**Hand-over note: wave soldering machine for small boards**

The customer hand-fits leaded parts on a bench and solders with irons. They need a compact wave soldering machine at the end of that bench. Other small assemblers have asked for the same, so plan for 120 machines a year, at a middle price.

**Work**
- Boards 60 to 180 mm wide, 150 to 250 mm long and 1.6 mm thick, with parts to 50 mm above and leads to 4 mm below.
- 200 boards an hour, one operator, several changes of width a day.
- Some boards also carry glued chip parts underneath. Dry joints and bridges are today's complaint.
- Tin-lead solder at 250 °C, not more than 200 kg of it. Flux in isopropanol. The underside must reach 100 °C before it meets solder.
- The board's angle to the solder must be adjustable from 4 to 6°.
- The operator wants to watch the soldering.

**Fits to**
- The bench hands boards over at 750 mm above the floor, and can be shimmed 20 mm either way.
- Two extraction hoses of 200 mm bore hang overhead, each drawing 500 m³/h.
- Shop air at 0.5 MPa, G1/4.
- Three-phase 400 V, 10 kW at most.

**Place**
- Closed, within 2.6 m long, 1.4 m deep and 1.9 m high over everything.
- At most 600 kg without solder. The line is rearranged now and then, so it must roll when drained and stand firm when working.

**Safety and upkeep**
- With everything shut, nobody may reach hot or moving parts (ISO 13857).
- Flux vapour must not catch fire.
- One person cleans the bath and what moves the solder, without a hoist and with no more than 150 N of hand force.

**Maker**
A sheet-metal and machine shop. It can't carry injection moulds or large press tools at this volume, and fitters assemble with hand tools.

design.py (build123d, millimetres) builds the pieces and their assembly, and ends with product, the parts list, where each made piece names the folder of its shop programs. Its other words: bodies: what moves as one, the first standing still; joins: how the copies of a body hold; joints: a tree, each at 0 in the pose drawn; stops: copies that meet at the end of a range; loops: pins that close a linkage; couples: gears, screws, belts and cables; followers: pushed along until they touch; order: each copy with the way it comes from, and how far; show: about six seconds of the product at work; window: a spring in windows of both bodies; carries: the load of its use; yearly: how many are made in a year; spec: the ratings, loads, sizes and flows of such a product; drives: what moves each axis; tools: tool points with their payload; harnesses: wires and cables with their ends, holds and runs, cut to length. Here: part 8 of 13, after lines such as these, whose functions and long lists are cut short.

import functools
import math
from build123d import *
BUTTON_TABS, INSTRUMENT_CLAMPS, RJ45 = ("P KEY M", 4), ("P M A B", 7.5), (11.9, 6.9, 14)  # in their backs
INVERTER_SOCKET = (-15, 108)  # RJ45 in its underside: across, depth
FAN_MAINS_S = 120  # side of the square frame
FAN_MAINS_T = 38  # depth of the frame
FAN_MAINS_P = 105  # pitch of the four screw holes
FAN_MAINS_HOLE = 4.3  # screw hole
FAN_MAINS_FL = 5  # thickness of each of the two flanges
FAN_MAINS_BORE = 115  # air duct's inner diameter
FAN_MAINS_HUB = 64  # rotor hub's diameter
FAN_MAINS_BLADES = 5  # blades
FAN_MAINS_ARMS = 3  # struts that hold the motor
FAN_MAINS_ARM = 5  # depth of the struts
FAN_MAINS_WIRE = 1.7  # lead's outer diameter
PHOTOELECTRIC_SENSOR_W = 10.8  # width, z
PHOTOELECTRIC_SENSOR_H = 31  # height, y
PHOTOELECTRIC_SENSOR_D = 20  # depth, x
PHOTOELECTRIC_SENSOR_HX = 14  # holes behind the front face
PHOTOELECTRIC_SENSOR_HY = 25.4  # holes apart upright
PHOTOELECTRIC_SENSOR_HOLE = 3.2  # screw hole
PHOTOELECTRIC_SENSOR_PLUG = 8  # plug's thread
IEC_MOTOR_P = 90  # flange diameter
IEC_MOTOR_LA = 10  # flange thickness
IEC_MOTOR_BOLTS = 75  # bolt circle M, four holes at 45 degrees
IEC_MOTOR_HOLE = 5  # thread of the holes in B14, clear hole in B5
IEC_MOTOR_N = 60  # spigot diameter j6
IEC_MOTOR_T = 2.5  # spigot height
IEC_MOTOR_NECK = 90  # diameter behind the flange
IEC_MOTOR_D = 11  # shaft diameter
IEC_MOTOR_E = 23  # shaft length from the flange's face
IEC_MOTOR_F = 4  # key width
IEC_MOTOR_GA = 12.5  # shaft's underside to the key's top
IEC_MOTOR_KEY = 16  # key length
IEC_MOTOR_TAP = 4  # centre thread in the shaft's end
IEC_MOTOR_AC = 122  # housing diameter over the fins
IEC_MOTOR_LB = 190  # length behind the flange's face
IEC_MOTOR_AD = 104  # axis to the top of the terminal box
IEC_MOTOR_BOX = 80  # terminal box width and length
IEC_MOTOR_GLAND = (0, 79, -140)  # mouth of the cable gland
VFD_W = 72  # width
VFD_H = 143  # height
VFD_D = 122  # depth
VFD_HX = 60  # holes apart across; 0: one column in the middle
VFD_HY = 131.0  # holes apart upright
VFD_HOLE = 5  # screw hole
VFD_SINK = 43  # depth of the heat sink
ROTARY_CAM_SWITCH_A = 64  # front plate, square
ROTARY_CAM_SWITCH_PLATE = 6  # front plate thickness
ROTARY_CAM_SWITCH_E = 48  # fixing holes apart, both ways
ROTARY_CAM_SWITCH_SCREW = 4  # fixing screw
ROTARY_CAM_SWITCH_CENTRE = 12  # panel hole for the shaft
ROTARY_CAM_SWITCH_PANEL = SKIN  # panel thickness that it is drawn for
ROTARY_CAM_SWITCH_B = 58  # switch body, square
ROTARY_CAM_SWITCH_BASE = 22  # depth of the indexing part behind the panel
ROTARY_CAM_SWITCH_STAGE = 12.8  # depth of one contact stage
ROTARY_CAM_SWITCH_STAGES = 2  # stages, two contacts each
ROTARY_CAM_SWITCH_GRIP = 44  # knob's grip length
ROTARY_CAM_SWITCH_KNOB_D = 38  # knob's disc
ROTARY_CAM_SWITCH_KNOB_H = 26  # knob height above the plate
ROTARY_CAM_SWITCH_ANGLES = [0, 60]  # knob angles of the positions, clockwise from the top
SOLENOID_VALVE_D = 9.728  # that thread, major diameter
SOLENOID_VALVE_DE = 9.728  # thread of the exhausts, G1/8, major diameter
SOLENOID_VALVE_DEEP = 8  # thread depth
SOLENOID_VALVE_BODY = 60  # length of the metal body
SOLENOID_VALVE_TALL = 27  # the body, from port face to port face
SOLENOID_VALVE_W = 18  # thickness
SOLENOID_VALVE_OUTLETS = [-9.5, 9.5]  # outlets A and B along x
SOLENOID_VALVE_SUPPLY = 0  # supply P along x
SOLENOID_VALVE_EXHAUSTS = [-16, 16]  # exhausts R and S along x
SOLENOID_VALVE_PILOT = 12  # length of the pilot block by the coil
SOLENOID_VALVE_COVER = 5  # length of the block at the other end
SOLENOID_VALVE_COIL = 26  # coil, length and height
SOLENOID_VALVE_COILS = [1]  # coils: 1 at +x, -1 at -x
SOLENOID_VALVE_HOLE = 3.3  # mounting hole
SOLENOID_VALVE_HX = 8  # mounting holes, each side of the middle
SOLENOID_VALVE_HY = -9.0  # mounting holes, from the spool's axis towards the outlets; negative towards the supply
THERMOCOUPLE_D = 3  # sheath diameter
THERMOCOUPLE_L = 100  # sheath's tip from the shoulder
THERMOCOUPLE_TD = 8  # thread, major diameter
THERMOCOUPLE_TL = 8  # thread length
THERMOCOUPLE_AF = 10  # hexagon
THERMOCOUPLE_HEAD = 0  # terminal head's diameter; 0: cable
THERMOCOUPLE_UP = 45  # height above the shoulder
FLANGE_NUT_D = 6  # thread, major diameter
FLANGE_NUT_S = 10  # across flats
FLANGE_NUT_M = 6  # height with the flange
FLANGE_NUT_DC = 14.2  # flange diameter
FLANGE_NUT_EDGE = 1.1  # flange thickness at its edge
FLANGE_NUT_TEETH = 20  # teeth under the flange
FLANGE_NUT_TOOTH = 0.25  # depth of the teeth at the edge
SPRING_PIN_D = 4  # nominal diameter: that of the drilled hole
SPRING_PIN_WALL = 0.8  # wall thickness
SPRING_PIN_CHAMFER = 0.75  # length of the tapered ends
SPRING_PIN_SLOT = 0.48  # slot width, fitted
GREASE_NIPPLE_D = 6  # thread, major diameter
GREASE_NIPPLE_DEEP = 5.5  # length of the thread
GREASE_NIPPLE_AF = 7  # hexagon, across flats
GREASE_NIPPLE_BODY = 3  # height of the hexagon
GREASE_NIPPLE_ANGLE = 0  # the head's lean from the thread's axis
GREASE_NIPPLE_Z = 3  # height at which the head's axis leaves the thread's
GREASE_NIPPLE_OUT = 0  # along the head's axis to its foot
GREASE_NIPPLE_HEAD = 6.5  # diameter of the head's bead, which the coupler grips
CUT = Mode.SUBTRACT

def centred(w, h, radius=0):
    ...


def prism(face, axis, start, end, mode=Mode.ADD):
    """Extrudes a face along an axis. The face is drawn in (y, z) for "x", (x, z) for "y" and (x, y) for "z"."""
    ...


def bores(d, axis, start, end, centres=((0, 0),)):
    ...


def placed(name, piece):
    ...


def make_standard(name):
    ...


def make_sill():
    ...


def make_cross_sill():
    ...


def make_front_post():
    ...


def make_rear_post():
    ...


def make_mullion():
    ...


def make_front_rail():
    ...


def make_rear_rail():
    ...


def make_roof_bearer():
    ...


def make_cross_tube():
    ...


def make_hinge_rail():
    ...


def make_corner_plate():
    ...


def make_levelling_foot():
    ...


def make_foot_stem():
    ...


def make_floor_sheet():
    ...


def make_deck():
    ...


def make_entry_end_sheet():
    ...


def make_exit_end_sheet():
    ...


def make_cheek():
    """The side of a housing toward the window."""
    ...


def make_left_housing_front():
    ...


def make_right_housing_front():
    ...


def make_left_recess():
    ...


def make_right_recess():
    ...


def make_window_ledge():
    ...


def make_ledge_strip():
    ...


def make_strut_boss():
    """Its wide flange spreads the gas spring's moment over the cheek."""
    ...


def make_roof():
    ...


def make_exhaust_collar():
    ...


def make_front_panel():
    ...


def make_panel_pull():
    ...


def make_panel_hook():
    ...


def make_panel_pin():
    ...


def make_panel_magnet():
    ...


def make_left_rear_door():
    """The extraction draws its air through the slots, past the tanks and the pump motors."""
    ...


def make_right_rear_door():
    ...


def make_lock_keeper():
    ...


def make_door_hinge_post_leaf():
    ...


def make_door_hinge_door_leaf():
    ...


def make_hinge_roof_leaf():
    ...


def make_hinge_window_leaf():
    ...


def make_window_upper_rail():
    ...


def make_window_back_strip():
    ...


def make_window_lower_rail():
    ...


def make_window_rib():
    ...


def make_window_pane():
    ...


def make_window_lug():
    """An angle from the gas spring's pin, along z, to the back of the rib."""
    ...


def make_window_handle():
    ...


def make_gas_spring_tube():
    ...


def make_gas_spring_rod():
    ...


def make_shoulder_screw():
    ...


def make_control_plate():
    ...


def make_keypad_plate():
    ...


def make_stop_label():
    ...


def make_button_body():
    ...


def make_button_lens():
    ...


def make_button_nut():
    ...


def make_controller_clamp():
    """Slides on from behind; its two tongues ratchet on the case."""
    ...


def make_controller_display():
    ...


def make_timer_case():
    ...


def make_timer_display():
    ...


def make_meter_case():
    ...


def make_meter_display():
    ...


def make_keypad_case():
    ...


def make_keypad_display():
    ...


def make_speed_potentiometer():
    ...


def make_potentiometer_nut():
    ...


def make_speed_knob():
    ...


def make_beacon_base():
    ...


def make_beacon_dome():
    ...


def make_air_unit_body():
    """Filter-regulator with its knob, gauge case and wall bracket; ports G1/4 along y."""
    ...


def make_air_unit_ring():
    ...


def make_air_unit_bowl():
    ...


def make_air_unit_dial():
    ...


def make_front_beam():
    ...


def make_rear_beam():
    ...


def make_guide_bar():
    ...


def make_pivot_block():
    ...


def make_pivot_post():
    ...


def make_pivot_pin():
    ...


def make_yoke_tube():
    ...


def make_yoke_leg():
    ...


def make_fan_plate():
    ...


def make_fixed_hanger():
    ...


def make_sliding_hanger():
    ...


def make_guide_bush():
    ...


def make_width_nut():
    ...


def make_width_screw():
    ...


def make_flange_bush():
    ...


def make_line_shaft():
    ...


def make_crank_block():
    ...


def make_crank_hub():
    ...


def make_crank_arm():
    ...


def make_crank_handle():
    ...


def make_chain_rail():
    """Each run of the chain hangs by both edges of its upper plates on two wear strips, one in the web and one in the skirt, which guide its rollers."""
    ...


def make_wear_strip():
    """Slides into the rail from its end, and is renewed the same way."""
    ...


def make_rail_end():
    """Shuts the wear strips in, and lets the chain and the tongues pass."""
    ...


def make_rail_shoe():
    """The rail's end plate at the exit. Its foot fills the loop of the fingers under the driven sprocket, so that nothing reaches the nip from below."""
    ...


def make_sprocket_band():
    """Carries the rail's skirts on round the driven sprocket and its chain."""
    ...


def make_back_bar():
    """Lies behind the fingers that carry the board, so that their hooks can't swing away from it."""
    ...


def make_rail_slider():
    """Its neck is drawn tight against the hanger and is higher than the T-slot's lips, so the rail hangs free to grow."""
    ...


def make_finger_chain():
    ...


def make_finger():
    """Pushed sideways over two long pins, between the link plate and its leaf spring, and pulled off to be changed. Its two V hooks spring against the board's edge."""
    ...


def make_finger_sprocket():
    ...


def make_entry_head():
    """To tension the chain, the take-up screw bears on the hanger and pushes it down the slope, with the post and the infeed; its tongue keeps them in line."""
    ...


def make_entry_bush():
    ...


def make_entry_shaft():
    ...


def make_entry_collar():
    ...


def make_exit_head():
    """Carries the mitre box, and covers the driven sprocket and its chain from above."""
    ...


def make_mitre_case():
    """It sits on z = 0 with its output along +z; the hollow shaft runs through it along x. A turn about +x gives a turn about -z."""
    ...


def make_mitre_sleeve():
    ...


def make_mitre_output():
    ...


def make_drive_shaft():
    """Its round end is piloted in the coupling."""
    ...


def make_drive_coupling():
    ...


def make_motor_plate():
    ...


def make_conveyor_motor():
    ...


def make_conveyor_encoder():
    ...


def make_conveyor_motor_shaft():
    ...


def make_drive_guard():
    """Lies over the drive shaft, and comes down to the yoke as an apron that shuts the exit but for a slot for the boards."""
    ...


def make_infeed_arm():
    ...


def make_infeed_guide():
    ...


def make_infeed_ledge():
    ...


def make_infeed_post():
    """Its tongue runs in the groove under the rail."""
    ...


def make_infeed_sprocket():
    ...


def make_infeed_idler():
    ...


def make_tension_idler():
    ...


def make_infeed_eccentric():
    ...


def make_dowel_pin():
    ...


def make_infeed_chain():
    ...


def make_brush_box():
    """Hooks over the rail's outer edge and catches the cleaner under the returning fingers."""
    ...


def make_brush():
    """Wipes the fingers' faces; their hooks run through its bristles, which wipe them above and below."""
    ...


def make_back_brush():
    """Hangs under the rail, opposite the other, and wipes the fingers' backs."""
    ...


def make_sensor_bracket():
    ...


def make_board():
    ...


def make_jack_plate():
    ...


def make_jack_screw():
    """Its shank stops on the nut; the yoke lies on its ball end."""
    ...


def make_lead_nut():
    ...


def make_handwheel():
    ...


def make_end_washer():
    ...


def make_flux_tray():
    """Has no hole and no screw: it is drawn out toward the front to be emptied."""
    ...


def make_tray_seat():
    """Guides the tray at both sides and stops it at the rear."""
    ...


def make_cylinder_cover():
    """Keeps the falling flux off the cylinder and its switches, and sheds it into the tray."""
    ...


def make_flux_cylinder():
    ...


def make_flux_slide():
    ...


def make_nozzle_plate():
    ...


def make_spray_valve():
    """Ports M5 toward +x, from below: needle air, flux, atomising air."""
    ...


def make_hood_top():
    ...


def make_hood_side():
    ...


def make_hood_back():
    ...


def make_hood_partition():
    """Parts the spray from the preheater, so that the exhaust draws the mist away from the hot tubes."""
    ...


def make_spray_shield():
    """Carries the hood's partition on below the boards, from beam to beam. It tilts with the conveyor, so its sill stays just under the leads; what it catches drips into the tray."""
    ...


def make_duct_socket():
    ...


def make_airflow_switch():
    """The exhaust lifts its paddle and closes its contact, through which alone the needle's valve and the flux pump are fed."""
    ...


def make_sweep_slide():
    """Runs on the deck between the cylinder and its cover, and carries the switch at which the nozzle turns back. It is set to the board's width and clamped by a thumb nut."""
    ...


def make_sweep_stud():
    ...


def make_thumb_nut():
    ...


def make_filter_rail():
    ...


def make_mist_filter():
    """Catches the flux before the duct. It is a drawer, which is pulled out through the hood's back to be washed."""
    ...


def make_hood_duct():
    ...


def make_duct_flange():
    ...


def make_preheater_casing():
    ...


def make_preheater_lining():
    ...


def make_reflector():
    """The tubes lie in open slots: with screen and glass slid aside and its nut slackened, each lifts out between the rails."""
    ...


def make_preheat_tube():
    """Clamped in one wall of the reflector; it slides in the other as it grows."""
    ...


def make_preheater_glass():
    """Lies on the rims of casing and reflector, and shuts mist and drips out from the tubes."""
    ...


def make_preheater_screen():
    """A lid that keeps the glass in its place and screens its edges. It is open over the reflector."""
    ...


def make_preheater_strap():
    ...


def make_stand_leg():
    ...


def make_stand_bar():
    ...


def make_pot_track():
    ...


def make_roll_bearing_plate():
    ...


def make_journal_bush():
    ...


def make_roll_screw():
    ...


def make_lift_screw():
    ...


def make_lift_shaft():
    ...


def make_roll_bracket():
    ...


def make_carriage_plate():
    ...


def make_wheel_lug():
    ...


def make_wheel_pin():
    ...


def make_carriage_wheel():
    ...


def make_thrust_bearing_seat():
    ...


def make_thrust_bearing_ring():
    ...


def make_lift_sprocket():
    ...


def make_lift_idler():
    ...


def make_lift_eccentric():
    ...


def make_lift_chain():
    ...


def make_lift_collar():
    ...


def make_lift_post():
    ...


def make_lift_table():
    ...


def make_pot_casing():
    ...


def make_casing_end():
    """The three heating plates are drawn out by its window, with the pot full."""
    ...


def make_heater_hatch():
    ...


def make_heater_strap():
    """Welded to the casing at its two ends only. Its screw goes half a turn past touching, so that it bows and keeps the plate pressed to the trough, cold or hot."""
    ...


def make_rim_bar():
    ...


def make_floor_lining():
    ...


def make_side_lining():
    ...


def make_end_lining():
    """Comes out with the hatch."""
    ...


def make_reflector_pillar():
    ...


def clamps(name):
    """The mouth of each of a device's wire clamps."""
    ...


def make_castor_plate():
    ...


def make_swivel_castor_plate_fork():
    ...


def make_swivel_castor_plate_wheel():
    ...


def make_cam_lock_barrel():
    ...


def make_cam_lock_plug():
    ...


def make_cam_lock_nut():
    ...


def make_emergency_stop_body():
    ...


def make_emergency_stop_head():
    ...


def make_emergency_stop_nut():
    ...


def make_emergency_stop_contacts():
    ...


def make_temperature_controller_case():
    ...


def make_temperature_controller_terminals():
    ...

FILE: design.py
def make_fan_mains_frame():
    with BuildPart() as frame:
        with BuildSketch(Plane.XY, Plane.XY.offset(FAN_MAINS_T - FAN_MAINS_FL)):
            RectangleRounded(FAN_MAINS_S, FAN_MAINS_S, (FAN_MAINS_S - FAN_MAINS_P) * 0.42)
        extrude(amount=FAN_MAINS_FL)
        with Locations((0, 0, FAN_MAINS_T / 2)):
            Cylinder(FAN_MAINS_S / 2 - 0.2, FAN_MAINS_T)
            Cylinder(FAN_MAINS_BORE / 2, FAN_MAINS_T, mode=Mode.SUBTRACT)
        with Locations((0, 0, FAN_MAINS_ARM / 2)):
            Cylinder(FAN_MAINS_HUB / 2, FAN_MAINS_ARM)  # motor's base, with the circuit board inside
        reach = (FAN_MAINS_BORE + 1 - FAN_MAINS_HUB) / 2 + 1
        for k in range(FAN_MAINS_ARMS):
            with Locations(Location((0, 0, 0), (0, 0, 360 / FAN_MAINS_ARMS * k - 90)) * Location((FAN_MAINS_HUB / 2 - 1 + reach / 2, 0, FAN_MAINS_ARM / 2))):
                Box(reach, 2 * FAN_MAINS_WIRE + 1.4, FAN_MAINS_ARM)
        with Locations(*[(x, y, FAN_MAINS_T / 2) for x in (-FAN_MAINS_P / 2, FAN_MAINS_P / 2) for y in (-FAN_MAINS_P / 2, FAN_MAINS_P / 2)]):
            Cylinder(FAN_MAINS_HOLE / 2, FAN_MAINS_T, mode=Mode.SUBTRACT)
        with Locations((0, -FAN_MAINS_HUB / 2 + 1 - FAN_MAINS_S / 2, FAN_MAINS_WIRE / 2)):
            Box(2 * FAN_MAINS_WIRE + 0.1, FAN_MAINS_S, FAN_MAINS_WIRE + 0.1, mode=Mode.SUBTRACT)  # the leads' channel, out through the flange
    return frame.part


def make_fan_mains_rotor():
    low, high = FAN_MAINS_ARM + 0.4, FAN_MAINS_T - 0.5
    tall, tip = high - low - 0.8, FAN_MAINS_BORE / 2 - 0.012 * FAN_MAINS_S - 0.1
    with BuildPart() as blade:
        for r, lean in ((FAN_MAINS_HUB / 2 - 0.6, 48), (tip + 2, 28)):
            c, s = math.cos(math.radians(lean)), math.sin(math.radians(lean))
            half = tall / s / 2 * 0.94
            with BuildSketch(Plane((r, 0, (low + high) / 2), (0, c, s), (1, 0, 0))):
                with BuildLine():
                    ThreePointArc((-half, 0), (0, half * 0.14 + 0.5 + FAN_MAINS_S / 150), (half, 0))
                    ThreePointArc((half, 0), (0, half * 0.14), (-half, 0))
                make_face()
        loft()
        with Locations((0, 0, (low + high) / 2)):
            Cylinder(tip, high - low, mode=Mode.INTERSECT)
    with BuildPart() as rotor:
        with Locations((0, 0, (low + high) / 2)):
            Cylinder(FAN_MAINS_HUB / 2, high - low)
        fillet(rotor.edges().group_by(Axis.Z)[-1], FAN_MAINS_HUB * 0.04)
        for k in range(FAN_MAINS_BLADES):
            add(blade.part.rotate(Axis.Z, 360 / FAN_MAINS_BLADES * k))
    return rotor.part


def make_fan_mains_leads():
    start, end = -FAN_MAINS_HUB / 2 + 0.9, -FAN_MAINS_S / 2 - 12
    with BuildPart() as leads:
        with Locations(*[Location((x, (start + end) / 2, FAN_MAINS_WIRE / 2), (90, 0, 0)) for x in (-FAN_MAINS_WIRE / 2, FAN_MAINS_WIRE / 2)]):
            Cylinder(FAN_MAINS_WIRE / 2 - 0.02, start - end)
    return leads.part


def make_photoelectric_sensor_housing():
    with BuildPart() as housing:
        Box(PHOTOELECTRIC_SENSOR_D, PHOTOELECTRIC_SENSOR_H, PHOTOELECTRIC_SENSOR_W, align=(Align.MAX, Align.CENTER, Align.MIN))
        fillet(housing.edges().filter_by(Axis.Z), 0.8)
        with Locations((0, 0, PHOTOELECTRIC_SENSOR_W / 2)):
            Box(2, PHOTOELECTRIC_SENSOR_H * 0.6, PHOTOELECTRIC_SENSOR_W * 0.75, mode=Mode.SUBTRACT)
        with Locations((-PHOTOELECTRIC_SENSOR_HX, PHOTOELECTRIC_SENSOR_HY / 2, 0), (-PHOTOELECTRIC_SENSOR_HX, -PHOTOELECTRIC_SENSOR_HY / 2, 0)):
            Cylinder(PHOTOELECTRIC_SENSOR_HOLE / 2, 3 * PHOTOELECTRIC_SENSOR_W, mode=Mode.SUBTRACT)
        with Locations(Location((-PHOTOELECTRIC_SENSOR_D * 0.3, -PHOTOELECTRIC_SENSOR_H / 2, PHOTOELECTRIC_SENSOR_W / 2), (90, 0, 0))):
            Cylinder(PHOTOELECTRIC_SENSOR_PLUG / 2, 11, align=(Align.CENTER, Align.CENTER, Align.MIN))
    return housing.part


def make_photoelectric_sensor_lens():
    with BuildPart() as lens:
        with Locations((-0.55, 0, PHOTOELECTRIC_SENSOR_W / 2)):
            Box(0.9, PHOTOELECTRIC_SENSOR_H * 0.6 - 0.1, PHOTOELECTRIC_SENSOR_W * 0.75 - 0.1)
    return lens.part

def make_iec_motor_housing():
    front, back = -0.19 * IEC_MOTOR_AC - IEC_MOTOR_LA, -IEC_MOTOR_LB + 0.4 * IEC_MOTOR_AC  # the finned part
    with BuildPart() as housing:
        with BuildSketch(Plane.XY.offset(front)):
            Circle(IEC_MOTOR_AC * 0.44)
            with PolarLocations(IEC_MOTOR_AC * 0.45, 36):
                Rectangle(IEC_MOTOR_AC * 0.1, IEC_MOTOR_AC * 0.018)
            Circle(IEC_MOTOR_AC / 2, mode=Mode.INTERSECT)
        extrude(amount=back - front)
        with Locations((0, 0, front)):
            Cylinder(IEC_MOTOR_AC * 0.48, IEC_MOTOR_AC * 0.12, align=(Align.CENTER, Align.CENTER, Align.MAX))  # front shield
            Cylinder(IEC_MOTOR_NECK / 2, -front, align=(Align.CENTER, Align.CENTER, Align.MIN))
        with Locations((0, 0, -IEC_MOTOR_LA / 2)):
            Cylinder(IEC_MOTOR_P / 2, IEC_MOTOR_LA)
        with Locations((0, 0, IEC_MOTOR_T / 2)):
            Cylinder(IEC_MOTOR_N / 2, IEC_MOTOR_T)
        with PolarLocations(IEC_MOTOR_BOLTS / 2, 4, 45):
            Cylinder(IEC_MOTOR_HOLE / 2, 2 * IEC_MOTOR_LA, mode=Mode.SUBTRACT)
        with Locations((0, IEC_MOTOR_AD - 1, front - IEC_MOTOR_BOX * 0.62)):
            Box(IEC_MOTOR_BOX, IEC_MOTOR_AD - IEC_MOTOR_AC * 0.4, IEC_MOTOR_BOX, align=(Align.CENTER, Align.MAX, Align.CENTER))  # terminal box
        with Locations((0, IEC_MOTOR_AD - 4, front - IEC_MOTOR_BOX * 0.62)):
            Box(IEC_MOTOR_BOX + 4, 8, IEC_MOTOR_BOX + 4)  # its lid
            with GridLocations(IEC_MOTOR_BOX - 10, 0.1, 2, 1):
                with Locations((0, 4, IEC_MOTOR_BOX / 2 - 5), (0, 4, 5 - IEC_MOTOR_BOX / 2)):
                    Box(6, 2, 6, mode=Mode.SUBTRACT)  # screws, sunk
        with Locations(IEC_MOTOR_GLAND):
            Cylinder(IEC_MOTOR_AD * 0.08, 20, align=(Align.CENTER, Align.CENTER, Align.MIN))  # cable gland
        Cylinder(IEC_MOTOR_D / 2 + 0.1, 3 * IEC_MOTOR_LB, mode=Mode.SUBTRACT)
    return housing.part


def make_iec_motor_cowl():
    with BuildPart() as cowl:
        with Locations((0, 0, -IEC_MOTOR_LB)):
            Cylinder(IEC_MOTOR_AC / 2, IEC_MOTOR_AC * 0.4, align=(Align.CENTER, Align.CENTER, Align.MIN))
        fillet(cowl.edges().group_by(Axis.Z)[0], IEC_MOTOR_AC * 0.05)
        with Locations((0, 0, 3 - IEC_MOTOR_LB)):
            Cylinder(IEC_MOTOR_AC * 0.47, IEC_MOTOR_AC, align=(Align.CENTER, Align.CENTER, Align.MIN), mode=Mode.SUBTRACT)
        with BuildSketch(Plane.XY.offset(-IEC_MOTOR_LB)):
            for k in (0.36, 0.3, 0.24, 0.18, 0.12):
                Circle(IEC_MOTOR_AC * (k + 0.018))
                Circle(IEC_MOTOR_AC * (k - 0.018), mode=Mode.SUBTRACT)
            with PolarLocations(0, 3):
                Rectangle(IEC_MOTOR_AC, IEC_MOTOR_AC * 0.04, mode=Mode.SUBTRACT)  # spokes
        extrude(amount=4, mode=Mode.SUBTRACT)  # air grille
    return cowl.part


def make_iec_motor_shaft():
    with BuildPart() as shaft:
        with Locations((0, 0, IEC_MOTOR_E)):
            Cylinder(IEC_MOTOR_D / 2, IEC_MOTOR_E + IEC_MOTOR_LB - 0.1 * IEC_MOTOR_AC, align=(Align.CENTER, Align.CENTER, Align.MAX))
        chamfer(shaft.edges().group_by(Axis.Z)[-1], IEC_MOTOR_D * 0.05)
        with Locations((0, IEC_MOTOR_GA - IEC_MOTOR_D / 2, IEC_MOTOR_E / 2)):
            Box(IEC_MOTOR_F, IEC_MOTOR_D / 2, IEC_MOTOR_KEY, align=(Align.CENTER, Align.MAX, Align.CENTER))  # key
        with Locations((0, 0, IEC_MOTOR_E)):
            Cylinder(IEC_MOTOR_TAP / 2, 4 * IEC_MOTOR_TAP, mode=Mode.SUBTRACT)
        with Locations((0, 0, -IEC_MOTOR_LB + 0.2 * IEC_MOTOR_AC)):
            Cylinder(IEC_MOTOR_AC * 0.1, IEC_MOTOR_AC * 0.16)  # fan
            with PolarLocations(IEC_MOTOR_AC * 0.22, 7):
                Box(IEC_MOTOR_AC * 0.28, 3, IEC_MOTOR_AC * 0.16)
    return shaft.part


def make_vfd_sink():
    with BuildPart() as sink:
        Box(VFD_W, VFD_H, 3, align=(Align.CENTER, Align.CENTER, Align.MIN))  # back plate
        Box(VFD_W, VFD_H - 5 * VFD_HOLE, VFD_SINK, align=(Align.CENTER, Align.CENTER, Align.MIN))
        with Locations((0, 0, 5)):
            with GridLocations(VFD_W / 8, 1, 7, 1):
                Box(VFD_W / 14, VFD_H, VFD_SINK - 9, align=(Align.CENTER, Align.CENTER, Align.MIN), mode=Mode.SUBTRACT)  # air ways between the fins
        with GridLocations(max(VFD_HX, 1), VFD_HY, 2 if VFD_HX else 1, 2):
            Cylinder(VFD_HOLE / 2, 20, mode=Mode.SUBTRACT)
    return sink.part


def make_vfd_housing():
    high = VFD_H - 5 * VFD_HOLE
    with BuildPart() as housing:
        with Locations((0, 0, VFD_SINK)):
            Box(VFD_W, high, VFD_D - VFD_SINK - 2, align=(Align.CENTER, Align.CENTER, Align.MIN))
        fillet(housing.edges().filter_by(Axis.Y).group_by(Axis.Z)[-1], 4)
        with Locations((0, high / 2, (VFD_SINK + VFD_D) / 2)):
            with GridLocations(VFD_W / 8, 1, 6, 1):
                Box(VFD_W / 20, 4, (VFD_D - VFD_SINK) * 0.5, mode=Mode.SUBTRACT)  # vents
        with Locations((0, high * 0.22, VFD_D - 2)):
            Box(min(VFD_W * 0.8, 70), min(high * 0.4, 90), 2, align=(Align.CENTER, Align.CENTER, Align.MIN))  # keypad
        with Locations((0, high * 0.22 + min(high * 0.1, 22), VFD_D)):
            Box(min(VFD_W * 0.6, 50), min(high * 0.1, 20), 1.5, mode=Mode.SUBTRACT)  # display
        with Locations((0, -high * 0.2, VFD_D - 2)):
            Box(VFD_W * 0.9, 1, 2, mode=Mode.SUBTRACT)  # terminal cover's edge
        bores(4.4, "y", -high / 2, 9 - high / 2, [(x, z) for x, _, z in clamps("Inverter housing").values()])
        prism(centred(*RJ45[:2]).moved(Pos(INVERTER_SOCKET)), "y", -high / 2, RJ45[2] - high / 2, CUT)
    return housing.part


def make_rotary_cam_switch_plate():
    with BuildPart() as plate:
        with Locations((0, 0, ROTARY_CAM_SWITCH_PLATE / 2)):
            Box(ROTARY_CAM_SWITCH_A, ROTARY_CAM_SWITCH_A, ROTARY_CAM_SWITCH_PLATE)
        fillet(plate.edges().filter_by(Axis.Z), 3)
        fillet(plate.edges().group_by(Axis.Z)[-1], 1)
        with Locations((0, 0, ROTARY_CAM_SWITCH_PLATE)):
            Cylinder(ROTARY_CAM_SWITCH_KNOB_D / 2 + 0.5, 3, mode=Mode.SUBTRACT)  # the knob's seat
            for a in ROTARY_CAM_SWITCH_ANGLES:  # a mark for each position
                with Locations(Location((0, 0, 0), (0, 0, -a))):
                    with Locations((0, ROTARY_CAM_SWITCH_KNOB_D / 2 + 2.8, 0)):
                        Box(1, 3, 0.8, mode=Mode.SUBTRACT)
        Cylinder(ROTARY_CAM_SWITCH_CENTRE / 2 - 1, 4 * ROTARY_CAM_SWITCH_PLATE, mode=Mode.SUBTRACT)
        with GridLocations(ROTARY_CAM_SWITCH_E, ROTARY_CAM_SWITCH_E, 2, 2):
            Cylinder(ROTARY_CAM_SWITCH_SCREW / 2 + 0.1, 4 * ROTARY_CAM_SWITCH_PLATE, mode=Mode.SUBTRACT)
            with Locations((0, 0, ROTARY_CAM_SWITCH_PLATE)):
                Cylinder(ROTARY_CAM_SWITCH_SCREW + 0.1, 5, mode=Mode.SUBTRACT)
    return plate.part


def make_rotary_cam_switch_body():
    with BuildPart() as body:
        with Locations((0, 0, -ROTARY_CAM_SWITCH_PANEL - ROTARY_CAM_SWITCH_BASE / 2)):
            Box(ROTARY_CAM_SWITCH_B, ROTARY_CAM_SWITCH_B, ROTARY_CAM_SWITCH_BASE)
        fillet(body.edges().filter_by(Axis.Z), 4)
        for k in range(ROTARY_CAM_SWITCH_STAGES):
            z = -ROTARY_CAM_SWITCH_PANEL - ROTARY_CAM_SWITCH_BASE - k * ROTARY_CAM_SWITCH_STAGE
            with BuildSketch(Plane.XY.offset(z)):
                RectangleRounded(ROTARY_CAM_SWITCH_B - 3, ROTARY_CAM_SWITCH_B - 3, 2)
            extrude(amount=-0.6)
            with BuildSketch(Plane.XY.offset(z - 0.6)):
                RectangleRounded(ROTARY_CAM_SWITCH_B, ROTARY_CAM_SWITCH_B - 3, 2)
            extrude(amount=0.6 - ROTARY_CAM_SWITCH_STAGE)
            with Locations(*[(x * ROTARY_CAM_SWITCH_B / 2, y * ROTARY_CAM_SWITCH_B / 4, z - ROTARY_CAM_SWITCH_STAGE / 2) for x in (-1, 1) for y in (-1, 1)]):
                Box(9, 0.2 * ROTARY_CAM_SWITCH_B, ROTARY_CAM_SWITCH_STAGE - 2.6, mode=Mode.SUBTRACT)  # room for the wires
        with BuildSketch(Plane.XY.offset(-ROTARY_CAM_SWITCH_PANEL - ROTARY_CAM_SWITCH_BASE - ROTARY_CAM_SWITCH_STAGES * ROTARY_CAM_SWITCH_STAGE)):
            RectangleRounded(ROTARY_CAM_SWITCH_B - 6, ROTARY_CAM_SWITCH_B - 6, 3)
        extrude(amount=-2)
        with Locations((0, 0, -ROTARY_CAM_SWITCH_PANEL)):
            Cylinder(ROTARY_CAM_SWITCH_CENTRE / 2 - 2, 2 * ROTARY_CAM_SWITCH_PLATE + 1, mode=Mode.SUBTRACT)  # the shaft's socket
            with GridLocations(ROTARY_CAM_SWITCH_E, ROTARY_CAM_SWITCH_E, 2, 2):
                Cylinder(ROTARY_CAM_SWITCH_SCREW / 2 + 0.03, 24, mode=Mode.SUBTRACT)  # threads for the fixing screws, 12 deep
    return body.part


def make_rotary_cam_switch_knob():
    with BuildPart() as knob:
        with Locations((0, 0, ROTARY_CAM_SWITCH_PLATE + 1)):
            Cylinder(ROTARY_CAM_SWITCH_KNOB_D / 2, 4.6)
        with BuildSketch(Plane.XY.offset(ROTARY_CAM_SWITCH_PLATE + 3)):
            SlotOverall(ROTARY_CAM_SWITCH_GRIP, 0.27 * ROTARY_CAM_SWITCH_KNOB_D, rotation=90)
        extrude(amount=ROTARY_CAM_SWITCH_KNOB_H - 3, taper=3)
        fillet(knob.edges().group_by(Axis.Z)[-1], 1)
        with Locations((0, 0.3 * ROTARY_CAM_SWITCH_GRIP, ROTARY_CAM_SWITCH_PLATE + ROTARY_CAM_SWITCH_KNOB_H)):
            Box(1.2, 0.3 * ROTARY_CAM_SWITCH_GRIP, 0.8, mode=Mode.SUBTRACT)  # pointer line
        with Locations((0, 0, -ROTARY_CAM_SWITCH_PANEL / 2)):
            Cylinder(ROTARY_CAM_SWITCH_CENTRE / 2 - 2.1, 2 * ROTARY_CAM_SWITCH_PLATE + ROTARY_CAM_SWITCH_PANEL)  # shaft into the switch
    return knob.part


def make_solenoid_valve_body():
    with BuildPart() as body:
        with Locations((0, 0, SOLENOID_VALVE_W / 2)):
            Box(SOLENOID_VALVE_BODY, SOLENOID_VALVE_TALL, SOLENOID_VALVE_W)
        fillet(body.edges().filter_by(Axis.X), 1)
        with Locations((-SOLENOID_VALVE_HX, SOLENOID_VALVE_HY), (SOLENOID_VALVE_HX, SOLENOID_VALVE_HY)):
            Cylinder(SOLENOID_VALVE_HOLE / 2, 3 * SOLENOID_VALVE_W, mode=Mode.SUBTRACT)
        with Locations(*[Location((x, SOLENOID_VALVE_TALL / 2, SOLENOID_VALVE_W / 2), (90, 0, 0)) for x in SOLENOID_VALVE_OUTLETS], Location((SOLENOID_VALVE_SUPPLY, -SOLENOID_VALVE_TALL / 2, SOLENOID_VALVE_W / 2), (90, 0, 0))):
            Cylinder(SOLENOID_VALVE_D / 2, 2 * SOLENOID_VALVE_DEEP, mode=Mode.SUBTRACT)
        with Locations(*[Location((x, -SOLENOID_VALVE_TALL / 2, SOLENOID_VALVE_W / 2), (90, 0, 0)) for x in SOLENOID_VALVE_EXHAUSTS]):
            Cylinder(SOLENOID_VALVE_DE / 2, 2 * SOLENOID_VALVE_DEEP, mode=Mode.SUBTRACT)
    return body.part


def make_solenoid_valve_ends():
    with BuildPart() as ends:
        for side, long in ((1, SOLENOID_VALVE_PILOT), (-1, SOLENOID_VALVE_COVER)):
            with Locations((side * (SOLENOID_VALVE_BODY + long) / 2, 0, SOLENOID_VALVE_W / 2)):
                Box(long, SOLENOID_VALVE_TALL - 1, SOLENOID_VALVE_W - 0.6)
        fillet(ends.edges().filter_by(Axis.X), 1)
        for side in SOLENOID_VALVE_COILS:  # the button that switches the valve by hand
            with Locations(Location((side * (SOLENOID_VALVE_BODY + SOLENOID_VALVE_PILOT) / 2, SOLENOID_VALVE_TALL / 2 - 0.5, SOLENOID_VALVE_W / 2), (90, 0, 0))):
                Cylinder(3.2, 4, mode=Mode.SUBTRACT)
                Cylinder(2.5, 4)
    return ends.part


def make_solenoid_valve_coil():
    with BuildPart() as coil:
        for side in SOLENOID_VALVE_COILS:
            x, top = side * (SOLENOID_VALVE_BODY / 2 + SOLENOID_VALVE_PILOT), SOLENOID_VALVE_TALL / 2 - 1
            with Locations((x + side * (SOLENOID_VALVE_COIL / 2 + 0.1), top - SOLENOID_VALVE_COIL / 2, SOLENOID_VALVE_W / 2)):
                Box(SOLENOID_VALVE_COIL - 0.2, SOLENOID_VALVE_COIL, SOLENOID_VALVE_W - 0.4)
            with Locations((x + side * (SOLENOID_VALVE_COIL / 2 + 0.5), top + 13, SOLENOID_VALVE_W / 2)):
                Box(SOLENOID_VALVE_COIL - 1, 26, SOLENOID_VALVE_W - 2)  # the plug
            with Locations(Location((x + side * (SOLENOID_VALVE_COIL + 2), top + 15, SOLENOID_VALVE_W / 2), (0, 90, 0))):
                Cylinder(0.36 * SOLENOID_VALVE_W, 12)  # its cable gland
                Cylinder(3.5, 13, mode=Mode.SUBTRACT)
            with Locations(Location((x + side * (SOLENOID_VALVE_COIL + 1.5), top - SOLENOID_VALVE_COIL / 2, SOLENOID_VALVE_W / 2), (0, 90, 0))):
                Cylinder(0.34 * SOLENOID_VALVE_W, 5)  # the nut that holds the coil
            with Locations((x + side * SOLENOID_VALVE_COIL / 2, top + 26, SOLENOID_VALVE_W / 2)):
                with Locations(Rotation(90, 0, 0)):
                    Cylinder(2.5, 3, mode=Mode.SUBTRACT)  # the plug's screw, sunk
        chamfer(coil.edges().filter_by(Axis.Y), 0.8)
    return coil.part


def make_thermocouple_probe():
    with BuildPart() as probe:
        Cylinder(THERMOCOUPLE_D / 2, THERMOCOUPLE_L, align=(Align.CENTER, Align.CENTER, Align.MAX))
        Cylinder(THERMOCOUPLE_TD / 2, THERMOCOUPLE_TL, align=(Align.CENTER, Align.CENTER, Align.MAX))
        with BuildSketch():
            RegularPolygon(THERMOCOUPLE_AF / 2, 6, major_radius=False)
        extrude(amount=0.4 * THERMOCOUPLE_AF)
        Cylinder(THERMOCOUPLE_AF * 0.22, THERMOCOUPLE_UP - THERMOCOUPLE_HEAD * 0.7, align=(Align.CENTER, Align.CENTER, Align.MIN))  # neck, or the cable's spring
        if THERMOCOUPLE_HEAD:
            with Locations((0, 0, THERMOCOUPLE_UP)):
                Cylinder(THERMOCOUPLE_HEAD / 2, THERMOCOUPLE_HEAD * 0.7, align=(Align.CENTER, Align.CENTER, Align.MAX))
            fillet(probe.edges().sort_by(Axis.Z)[-1], 10)
            with Locations(Location((0, 0, THERMOCOUPLE_UP - THERMOCOUPLE_HEAD * 0.45), (0, 90, 0))):
                Cylinder(12, THERMOCOUPLE_HEAD / 2 + 22, align=(Align.CENTER, Align.CENTER, Align.MIN))  # cable gland M20
    return probe.part


def make_earth_nut():
    up = (Align.CENTER, Align.CENTER, Align.MIN)
    with BuildPart() as nut:
        with BuildSketch():
            RegularPolygon(FLANGE_NUT_S / 2, 6, major_radius=False)
        extrude(amount=FLANGE_NUT_M)
        Cone(0.475 * FLANGE_NUT_S + 1.732 * FLANGE_NUT_M, 0.475 * FLANGE_NUT_S, FLANGE_NUT_M, align=up, mode=Mode.INTERSECT)  # takes the top corners off
        Cylinder(FLANGE_NUT_DC / 2, FLANGE_NUT_EDGE, align=up)
        with Locations((0, 0, FLANGE_NUT_EDGE)):
            Cone(FLANGE_NUT_DC / 2, FLANGE_NUT_S / 2, 0.22 * (FLANGE_NUT_DC - FLANGE_NUT_S), align=up)  # the flange slopes up to the flats
        Cylinder(FLANGE_NUT_D / 2, FLANGE_NUT_M, align=up, mode=Mode.SUBTRACT)
        Cone(0.55 * FLANGE_NUT_D, 0.5 * FLANGE_NUT_D, 0.05 * FLANGE_NUT_D, align=up, mode=Mode.SUBTRACT)
    # one gap between teeth: steep on the side that bites when the nut turns loose
    with BuildPart() as gap:
        for r in (0.3 * FLANGE_NUT_DC, 0.55 * FLANGE_NUT_DC):
            wide = 5.6 * r / FLANGE_NUT_TEETH
            with BuildSketch(Plane.YZ.offset(r)):
                Polygon((0, -0.01), (wide, -0.01), (0, 2 * FLANGE_NUT_TOOTH * r / FLANGE_NUT_DC), align=None)
        loft()
    with BuildPart() as cut:
        add(nut.part)
        with PolarLocations(0, FLANGE_NUT_TEETH):
            add(gap.part, mode=Mode.SUBTRACT)
    return cut.part


def make_spring_pin(length):
    with BuildPart() as pin:
        with Locations((0, 0, -length / 2)):
            Cylinder(SPRING_PIN_D / 2, length)
            chamfer(pin.edges().filter_by(GeomType.CIRCLE), SPRING_PIN_CHAMFER, 0.5 * SPRING_PIN_WALL)
            Cylinder(SPRING_PIN_D / 2 - SPRING_PIN_WALL, length, mode=Mode.SUBTRACT)
        with Locations((0, -SPRING_PIN_D / 2, -length / 2)):
            Box(SPRING_PIN_SLOT, SPRING_PIN_D, length, mode=Mode.SUBTRACT)
    return pin.part


def make_grease_nipple():
    lean = math.radians(GREASE_NIPPLE_ANGLE)
    along = (math.sin(lean), 0, math.cos(lean))
    with BuildPart() as nipple:
        Cylinder(GREASE_NIPPLE_D / 2, GREASE_NIPPLE_DEEP, align=(Align.CENTER, Align.CENTER, Align.MAX))
        chamfer(nipple.edges().group_by(Axis.Z)[0], 0.6)
        with BuildSketch():
            RegularPolygon(GREASE_NIPPLE_AF / 2, 6, major_radius=False, rotation=30)  # a flat faces +x
        extrude(amount=GREASE_NIPPLE_BODY)
        with BuildSketch(Plane(origin=(0, 0, GREASE_NIPPLE_Z), x_dir=(along[2], 0, -along[0]), z_dir=(0, -1, 0))):  # half the head
            f = GREASE_NIPPLE_OUT
            Polygon((0, 0), (3, 0), (3, f), (2.45, f + 1.4), (2.45, f + 2.8), (GREASE_NIPPLE_HEAD / 2, f + 3.8), (GREASE_NIPPLE_HEAD / 2, f + 4.9), (1.6, f + 7.5), (0, f + 7.5), align=None)
        revolve(axis=Axis((0, 0, GREASE_NIPPLE_Z), along))
        with Locations(Plane(origin=(0, 0, GREASE_NIPPLE_Z), x_dir=(along[2], 0, -along[0]), z_dir=along).offset(GREASE_NIPPLE_OUT + 7.5)):
            Cylinder(1, 1, mode=Mode.SUBTRACT)
            with Locations((0, 0, -0.9)):
                Sphere(0.9)  # the ball that closes it
        with Locations((0, 0, -GREASE_NIPPLE_DEEP)):
            Cylinder(1.25, GREASE_NIPPLE_DEEP + GREASE_NIPPLE_Z, align=(Align.CENTER, Align.CENTER, Align.MIN), mode=Mode.SUBTRACT)
    return nipple.part


if __name__ == "__main__":
    assembly = Compound(children=[
        *placed("Sill", make_sill()),  # Sill
        *placed("Cross sill", make_cross_sill()),  # Cross sill
        *placed("Corner plate", make_corner_plate()),  # Corner plate
        *placed("Front post", make_front_post()),  # Front post
        *placed("Rear post", make_rear_post()),  # Rear post
        *placed("Mullion", make_mullion()),  # Mullion
        *placed("Front rail", make_front_rail()),  # Front rail
        *placed("Rear rail", make_rear_rail()),  # Rear rail
        *placed("Hinge rail", make_hinge_rail()),  # Hinge rail
        *placed("Roof bearer", make_roof_bearer()),  # Roof bearer
        *placed("Cross tube", make_cross_tube()),  # Cross tube
        *placed("Floor sheet", make_floor_sheet()),  # Floor sheet
        *placed("Deck", make_deck()),  # Deck
        *placed("Entry end sheet", make_entry_end_sheet()),  # Entry end sheet
        *placed("Exit end sheet", make_exit_end_sheet()),  # Exit end sheet
        *placed("Cheek", make_cheek()),  # Cheek
        *placed("Left housing front", make_left_housing_front()),  # Left housing front
        *placed("Right housing front", make_right_housing_front()),  # Right housing front
        *placed("Left recess", make_left_recess()),  # Left recess
        *placed("Right recess", make_right_recess()),  # Right recess
        *placed("Window ledge", make_window_ledge()),  # Window ledge
        *placed("Ledge strip", make_ledge_strip()),  # Ledge strip
        *placed("Strut boss", make_strut_boss()),  # Strut boss
        *placed("Roof", make_roof()),  # Roof
        *placed("Exhaust collar", make_exhaust_collar()),  # Exhaust collar
        *placed("Levelling foot", make_levelling_foot()),  # Levelling foot
        *placed("Castor plate", make_castor_plate()),  # Castor plate
        *placed("Front panel", make_front_panel()),  # Front panel
        *placed("Panel pull", make_panel_pull()),  # Panel pull
        *placed("Panel hook", make_panel_hook()),  # Panel hook
        *placed("Panel pin", make_panel_pin()),  # Panel pin
        *placed("Panel magnet", make_panel_magnet()),  # Panel magnet
        *placed("Left rear door", make_left_rear_door()),  # Left rear door
        *placed("Right rear door", make_right_rear_door()),  # Right rear door
        *placed("Door hinge post leaf", make_door_hinge_post_leaf()),  # Door hinge post leaf
        *placed("Lock barrel", make_cam_lock_barrel()),  # Lock barrel
        *placed("Lock keeper", make_lock_keeper()),  # Lock keeper
        *placed("Window upper rail", make_window_upper_rail()),  # Window upper rail
        *placed("Window back strip", make_window_back_strip()),  # Window back strip
        *placed("Window lower rail", make_window_lower_rail()),  # Window lower rail
        *placed("Window rib", make_window_rib()),  # Window rib
        *placed("Window pane", make_window_pane()),  # Window pane
        *placed("Window lug", make_window_lug()),  # Window lug
        *placed("Window handle", make_window_handle()),  # Window handle
        *placed("Hinge roof leaf", make_hinge_roof_leaf()),  # Hinge roof leaf
        *placed("Hinge window leaf", make_hinge_window_leaf()),  # Hinge window leaf
        *placed("Hinge window screw", make_standard("Hinge window screw")),  # Hinge window screw
        *placed("M5 clinch nut", make_standard("M5 clinch nut")),  # M5 clinch nut
        *placed("Gas spring tube", make_gas_spring_tube()),  # Gas spring tube
        *placed("Shoulder screw", make_shoulder_screw()),  # Shoulder screw
        *placed("Foot stem", make_foot_stem()),  # Foot stem
        *placed("Foot nut", make_standard("Foot nut")),  # Foot nut
        *placed("Castor fork", make_swivel_castor_plate_fork()),  # Castor fork
        *placed("Castor wheel", make_swivel_castor_plate_wheel()),  # Castor wheel
        *placed("M8 hexagon screw", make_standard("M8 hexagon screw")),  # M8 hexagon screw
        *placed("Door hinge door leaf", make_door_hinge_door_leaf()),  # Door hinge door leaf
        *placed("M5 button screw", make_standard("M5 button screw")),  # M5 button screw
        *placed("Lock cam", make_cam_lock_plug()),  # Lock cam
        *placed("Lock nut", make_cam_lock_nut()),  # Lock nut
        *placed("Gas spring rod", make_gas_spring_rod()),  # Gas spring rod
        *placed("M6x12 socket screw", make_standard("M6x12 socket screw")),  # M6x12 socket screw
        *placed("Stop label", make_stop_label()),  # Stop label
        *placed("Control plate", make_control_plate()),  # Control plate
        *placed("Keypad plate", make_keypad_plate()),  # Keypad plate
        *placed("Beacon base", make_beacon_base()),  # Beacon base
        *placed("Air unit body", make_air_unit_body()),  # Air unit body
        *placed("M4 button screw", make_standard("M4 button screw")),  # M4 button screw
        *placed("M4 clinch nut", make_standard("M4 clinch nut")),  # M4 clinch nut
        *placed("Stop body", make_emergency_stop_body()),  # Stop body
        *placed("Stop head", make_emergency_stop_head()),  # Stop head
        *placed("Stop nut", make_emergency_stop_nut()),  # Stop nut
        *placed("Stop contacts", make_emergency_stop_contacts()),  # Stop contacts
        *placed("Button body", make_button_body()),  # Button body
        *placed("Button lens", make_button_lens()),  # Button lens
        *placed("Button nut", make_button_nut()),  # Button nut
        *placed("Controller case", make_temperature_controller_case()),  # Controller case
        *placed("Controller display", make_controller_display()),  # Controller display
        *placed("Controller clamp", make_controller_clamp()),  # Controller clamp
        *placed("Controller terminals", make_temperature_controller_terminals()),  # Controller terminals
        *placed("Timer case", make_timer_case()),  # Timer case
        *placed("Timer display", make_timer_display()),  # Timer display
        *placed("Meter case", make_meter_case()),  # Meter case
        *placed("Meter display", make_meter_display()),  # Meter display
        *placed("Speed potentiometer", make_speed_potentiometer()),  # Speed potentiometer
        *placed("Potentiometer nut", make_potentiometer_nut()),  # Potentiometer nut
        *placed("Speed knob", make_speed_knob()),  # Speed knob
        *placed("Keypad case", make_keypad_case()),  # Keypad case
        *placed("Keypad display", make_keypad_display()),  # Keypad display
        *placed("Beacon dome", make_beacon_dome()),  # Beacon dome
        *placed("M4x12 socket screw", make_standard("M4x12 socket screw")),  # M4x12 socket screw
        *placed("Air unit ring", make_air_unit_ring()),  # Air unit ring
        *placed("Air unit bowl", make_air_unit_bowl()),  # Air unit bowl
        *placed("Air unit dial", make_air_unit_dial()),  # Air unit dial
        *placed("M5x12 socket screw", make_standard("M5x12 socket screw")),  # M5x12 socket screw
        *placed("M5 nut", make_standard("M5 nut")),  # M5 nut
        *placed("Front beam", make_front_beam()),  # Front beam
        *placed("Rear beam", make_rear_beam()),  # Rear beam
        *placed("Guide bar", make_guide_bar()),  # Guide bar
        *placed("M8x55 socket screw", make_standard("M8x55 socket screw")),  # M8x55 socket screw
        *placed("Fixed hanger", make_fixed_hanger()),  # Fixed hanger
        *placed("Sliding hanger", make_sliding_hanger()),  # Sliding hanger
        *placed("Guide bush", make_guide_bush()),  # Guide bush
        *placed("Width nut", make_width_nut()),  # Width nut
        *placed("M6x70 socket screw", make_standard("M6x70 socket screw")),  # M6x70 socket screw
        *placed("Width screw", make_width_screw()),  # Width screw
        *placed("Flange bush", make_flange_bush()),  # Flange bush
        *placed("Line shaft", make_line_shaft()),  # Line shaft
        *placed("Crank block", make_crank_block()),  # Crank block
        *placed("Crank block screw", make_standard("Crank block screw")),  # Crank block screw
        *placed("Crank hub", make_crank_hub()),  # Crank hub
        *placed("Crank arm", make_crank_arm()),  # Crank arm
        *placed("Crank handle", make_crank_handle()),  # Crank handle
        *placed("Chain rail", make_chain_rail()),  # Chain rail
        *placed("Wear strip", make_wear_strip()),  # Wear strip
        *placed("Rail end", make_rail_end()),  # Rail end
        *placed("Rail shoe", make_rail_shoe()),  # Rail shoe
        *placed("Sprocket band", make_sprocket_band()),  # Sprocket band
        *placed("M4x10 button screw", make_standard("M4x10 button screw")),  # M4x10 button screw
        *placed("Back bar", make_back_bar()),  # Back bar
        *placed("Rail slider", make_rail_slider()),  # Rail slider
        *placed("Slider screw", make_standard("Slider screw")),  # Slider screw
        *placed("Entry head", make_entry_head()),  # Entry head
        *placed("Entry head screw", make_standard("Entry head screw")),  # Entry head screw
        *placed("Entry bush", make_entry_bush()),  # Entry bush
        *placed("Entry shaft", make_entry_shaft()),  # Entry shaft
        *placed("Entry collar", make_entry_collar()),  # Entry collar
        *placed("Exit head", make_exit_head()),  # Exit head
        *placed("Exit head screw", make_standard("Exit head screw")),  # Exit head screw
        *placed("Finger sprocket", make_finger_sprocket()),  # Finger sprocket
        *placed("Finger chain", make_finger_chain()),  # Finger chain
        *placed("Mitre case", make_mitre_case()),  # Mitre case
        *placed("Drive shaft", make_drive_shaft()),  # Drive shaft
        *placed("Drive coupling", make_drive_coupling()),  # Drive coupling
        *placed("Motor plate", make_motor_plate()),  # Motor plate
        *placed("M6x25 socket screw", make_standard("M6x25 socket screw")),  # M6x25 socket screw
        *placed("Conveyor motor", make_conveyor_motor()),  # Conveyor motor
        *placed("Conveyor encoder", make_conveyor_encoder()),  # Conveyor encoder
        *placed("Drive guard", make_drive_guard()),  # Drive guard
        *placed("Infeed post", make_infeed_post()),  # Infeed post
        *placed("Infeed arm", make_infeed_arm()),  # Infeed arm
        *placed("Infeed guide", make_infeed_guide()),  # Infeed guide
        *placed("Infeed ledge", make_infeed_ledge()),  # Infeed ledge
        *placed("Infeed ledge screw", make_standard("Infeed ledge screw")),  # Infeed ledge screw
        *placed("Infeed sprocket", make_infeed_sprocket()),  # Infeed sprocket
        *placed("Infeed idler", make_infeed_idler()),  # Infeed idler
        *placed("Tension idler", make_tension_idler()),  # Tension idler
        *placed("Infeed eccentric", make_infeed_eccentric()),  # Infeed eccentric
        *placed("Take-up screw", make_standard("Take-up screw")),  # Take-up screw
        *placed("Dowel pin", make_dowel_pin()),  # Dowel pin
        *placed("Infeed chain", make_infeed_chain()),  # Infeed chain
        *placed("Brush box", make_brush_box()),  # Brush box
        *placed("Sensor bracket", make_sensor_bracket()),  # Sensor bracket
        *placed("Board sensor", make_photoelectric_sensor_housing()),  # Board sensor
        *placed("Pivot block", make_pivot_block()),  # Pivot block
        *placed("Pivot post", make_pivot_post()),  # Pivot post
        *placed("Pivot pin", make_pivot_pin()),  # Pivot pin
        *placed("Yoke tube", make_yoke_tube()),  # Yoke tube
        *placed("Yoke leg", make_yoke_leg()),  # Yoke leg
        *placed("Fan plate", make_fan_plate()),  # Fan plate
        *placed("Board", make_board()),  # Board
        *placed("Finger", make_finger()),  # Finger
        *placed("Mitre sleeve", make_mitre_sleeve()),  # Mitre sleeve
        *placed("Mitre output", make_mitre_output()),  # Mitre output
        *placed("Mitre screw", make_standard("Mitre screw")),  # Mitre screw
        *placed("Conveyor motor shaft", make_conveyor_motor_shaft()),  # Conveyor motor shaft
        *placed("M6 set screw", make_standard("M6 set screw")),  # M6 set screw
        *placed("Infeed set screw", make_standard("Infeed set screw")),  # Infeed set screw
        *placed("Collar screw", make_standard("Collar screw")),  # Collar screw
        *placed("M5 set screw", make_standard("M5 set screw")),  # M5 set screw
        *placed("Brush", make_brush()),  # Brush
        *placed("Back brush", make_back_brush()),  # Back brush
        *placed("M3x22 socket screw", make_standard("M3x22 socket screw")),  # M3x22 socket screw
        *placed("Brush box screw", make_standard("Brush box screw")),  # Brush box screw
        *placed("M4 socket screw", make_standard("M4 socket screw")),  # M4 socket screw
        *placed("Board sensor lens", make_photoelectric_sensor_lens()),  # Board sensor lens
        *placed("M3x14 socket screw", make_standard("M3x14 socket screw")),  # M3x14 socket screw
        *placed("Fan frame", make_fan_mains_frame()),  # Fan frame
        *placed("Fan rotor", make_fan_mains_rotor()),  # Fan rotor
        *placed("Fan leads", make_fan_mains_leads()),  # Fan leads
        *placed("M4x45 socket screw", make_standard("M4x45 socket screw")),  # M4x45 socket screw
        *placed("Jack plate", make_jack_plate()),  # Jack plate
        *placed("Jack screw", make_jack_screw()),  # Jack screw
        *placed("Flux tray", make_flux_tray()),  # Flux tray
        *placed("Tray seat", make_tray_seat()),  # Tray seat
        *placed("Cylinder cover", make_cylinder_cover()),  # Cylinder cover
        *placed("Flux cylinder", make_flux_cylinder()),  # Flux cylinder
        *placed("Flux slide", make_flux_slide()),  # Flux slide
        *placed("Nozzle plate", make_nozzle_plate()),  # Nozzle plate
        *placed("Hood top", make_hood_top()),  # Hood top
        *placed("Hood side", make_hood_side()),  # Hood side
        *placed("Hood back", make_hood_back()),  # Hood back
        *placed("Hood partition", make_hood_partition()),  # Hood partition
        *placed("Filter rail", make_filter_rail()),  # Filter rail
        *placed("Mist filter", make_mist_filter()),  # Mist filter
        *placed("Hood duct", make_hood_duct()),  # Hood duct

        *placed("Duct flange", make_duct_flange()),  # Duct flange
        *placed("Preheater casing", make_preheater_casing()),  # Preheater casing
        *placed("Preheater lining", make_preheater_lining()),  # Preheater lining
        *placed("Reflector", make_reflector()),  # Reflector
        *placed("Preheater screen", make_preheater_screen()),  # Preheater screen
        *placed("Preheater glass", make_preheater_glass()),  # Preheater glass
        *placed("Spray shield", make_spray_shield()),  # Spray shield
        *placed("Duct socket", make_duct_socket()),  # Duct socket
        *placed("Airflow switch", make_airflow_switch()),  # Airflow switch
        *placed("Sweep slide", make_sweep_slide()),  # Sweep slide
        *placed("Sweep stud", make_sweep_stud()),  # Sweep stud
        *placed("Thumb nut", make_thumb_nut()),  # Thumb nut
        *placed("Preheater strap", make_preheater_strap()),  # Preheater strap
        *placed("M6x16 socket screw", make_standard("M6x16 socket screw")),  # M6x16 socket screw
        *placed("Reflector pillar", make_reflector_pillar()),  # Reflector pillar
        *placed("Preheater bolt", make_standard("Preheater bolt")),  # Preheater bolt
        *placed("Spray valve", make_spray_valve()),  # Spray valve
        *placed("M5x12 button screw", make_standard("M5x12 button screw")),  # M5x12 button screw
        *placed("Preheat tube", make_preheat_tube()),  # Preheat tube
        *placed("Preheat tube nut", make_standard("Preheat tube nut")),  # Preheat tube nut
        *placed("Stand leg", make_stand_leg()),  # Stand leg
        *placed("Stand bar", make_stand_bar()),  # Stand bar
        *placed("Pot track", make_pot_track()),  # Pot track
        *placed("Roll bearing plate", make_roll_bearing_plate()),  # Roll bearing plate
        *placed("Roll screw", make_roll_screw()),  # Roll screw
        *placed("Roll bracket", make_roll_bracket()),  # Roll bracket
        *placed("Carriage plate", make_carriage_plate()),  # Carriage plate
        *placed("Wheel lug", make_wheel_lug()),  # Wheel lug
        *placed("Wheel pin", make_wheel_pin()),  # Wheel pin
        *placed("Carriage wheel", make_carriage_wheel()),  # Carriage wheel
        *placed("Journal bush", make_journal_bush()),  # Journal bush
        *placed("Thrust bearing seat", make_thrust_bearing_seat()),  # Thrust bearing seat
        *placed("Thrust bearing ring", make_thrust_bearing_ring()),  # Thrust bearing ring
        *placed("Lift sprocket", make_lift_sprocket()),  # Lift sprocket
        *placed("Lift chain", make_lift_chain()),  # Lift chain
        *placed("Lift idler", make_lift_idler()),  # Lift idler
        *placed("Lift eccentric", make_lift_eccentric()),  # Lift eccentric
        *placed("Lift eccentric screw", make_standard("Lift eccentric screw")),  # Lift eccentric screw
        *placed("Lift screw", make_lift_screw()),  # Lift screw
        *placed("Lift collar", make_lift_collar()),  # Lift collar
        *placed("Lift shaft", make_lift_shaft()),  # Lift shaft
        *placed("Lift post", make_lift_post()),  # Lift post
        *placed("Lift post screw", make_standard("Lift post screw")),  # Lift post screw
        *placed("Lead nut", make_lead_nut()),  # Lead nut
        *placed("Handwheel", make_handwheel()),  # Handwheel
        *placed("End washer", make_end_washer()),  # End washer
        *placed("Lift table", make_lift_table()),  # Lift table
        *placed("Pot casing", make_pot_casing()),  # Pot casing
        *placed("Casing end", make_casing_end()),  # Casing end
        *placed("Heater hatch", make_heater_hatch()),  # Heater hatch
        *placed("Heater strap", make_heater_strap()),  # Heater strap
        *placed("Rim bar", make_rim_bar()),  # Rim bar
        *placed("Floor lining", make_floor_lining()),  # Floor lining
        *placed("Side lining", make_side_lining()),  # Side lining
        *placed("End lining", make_end_lining()),  # End lining
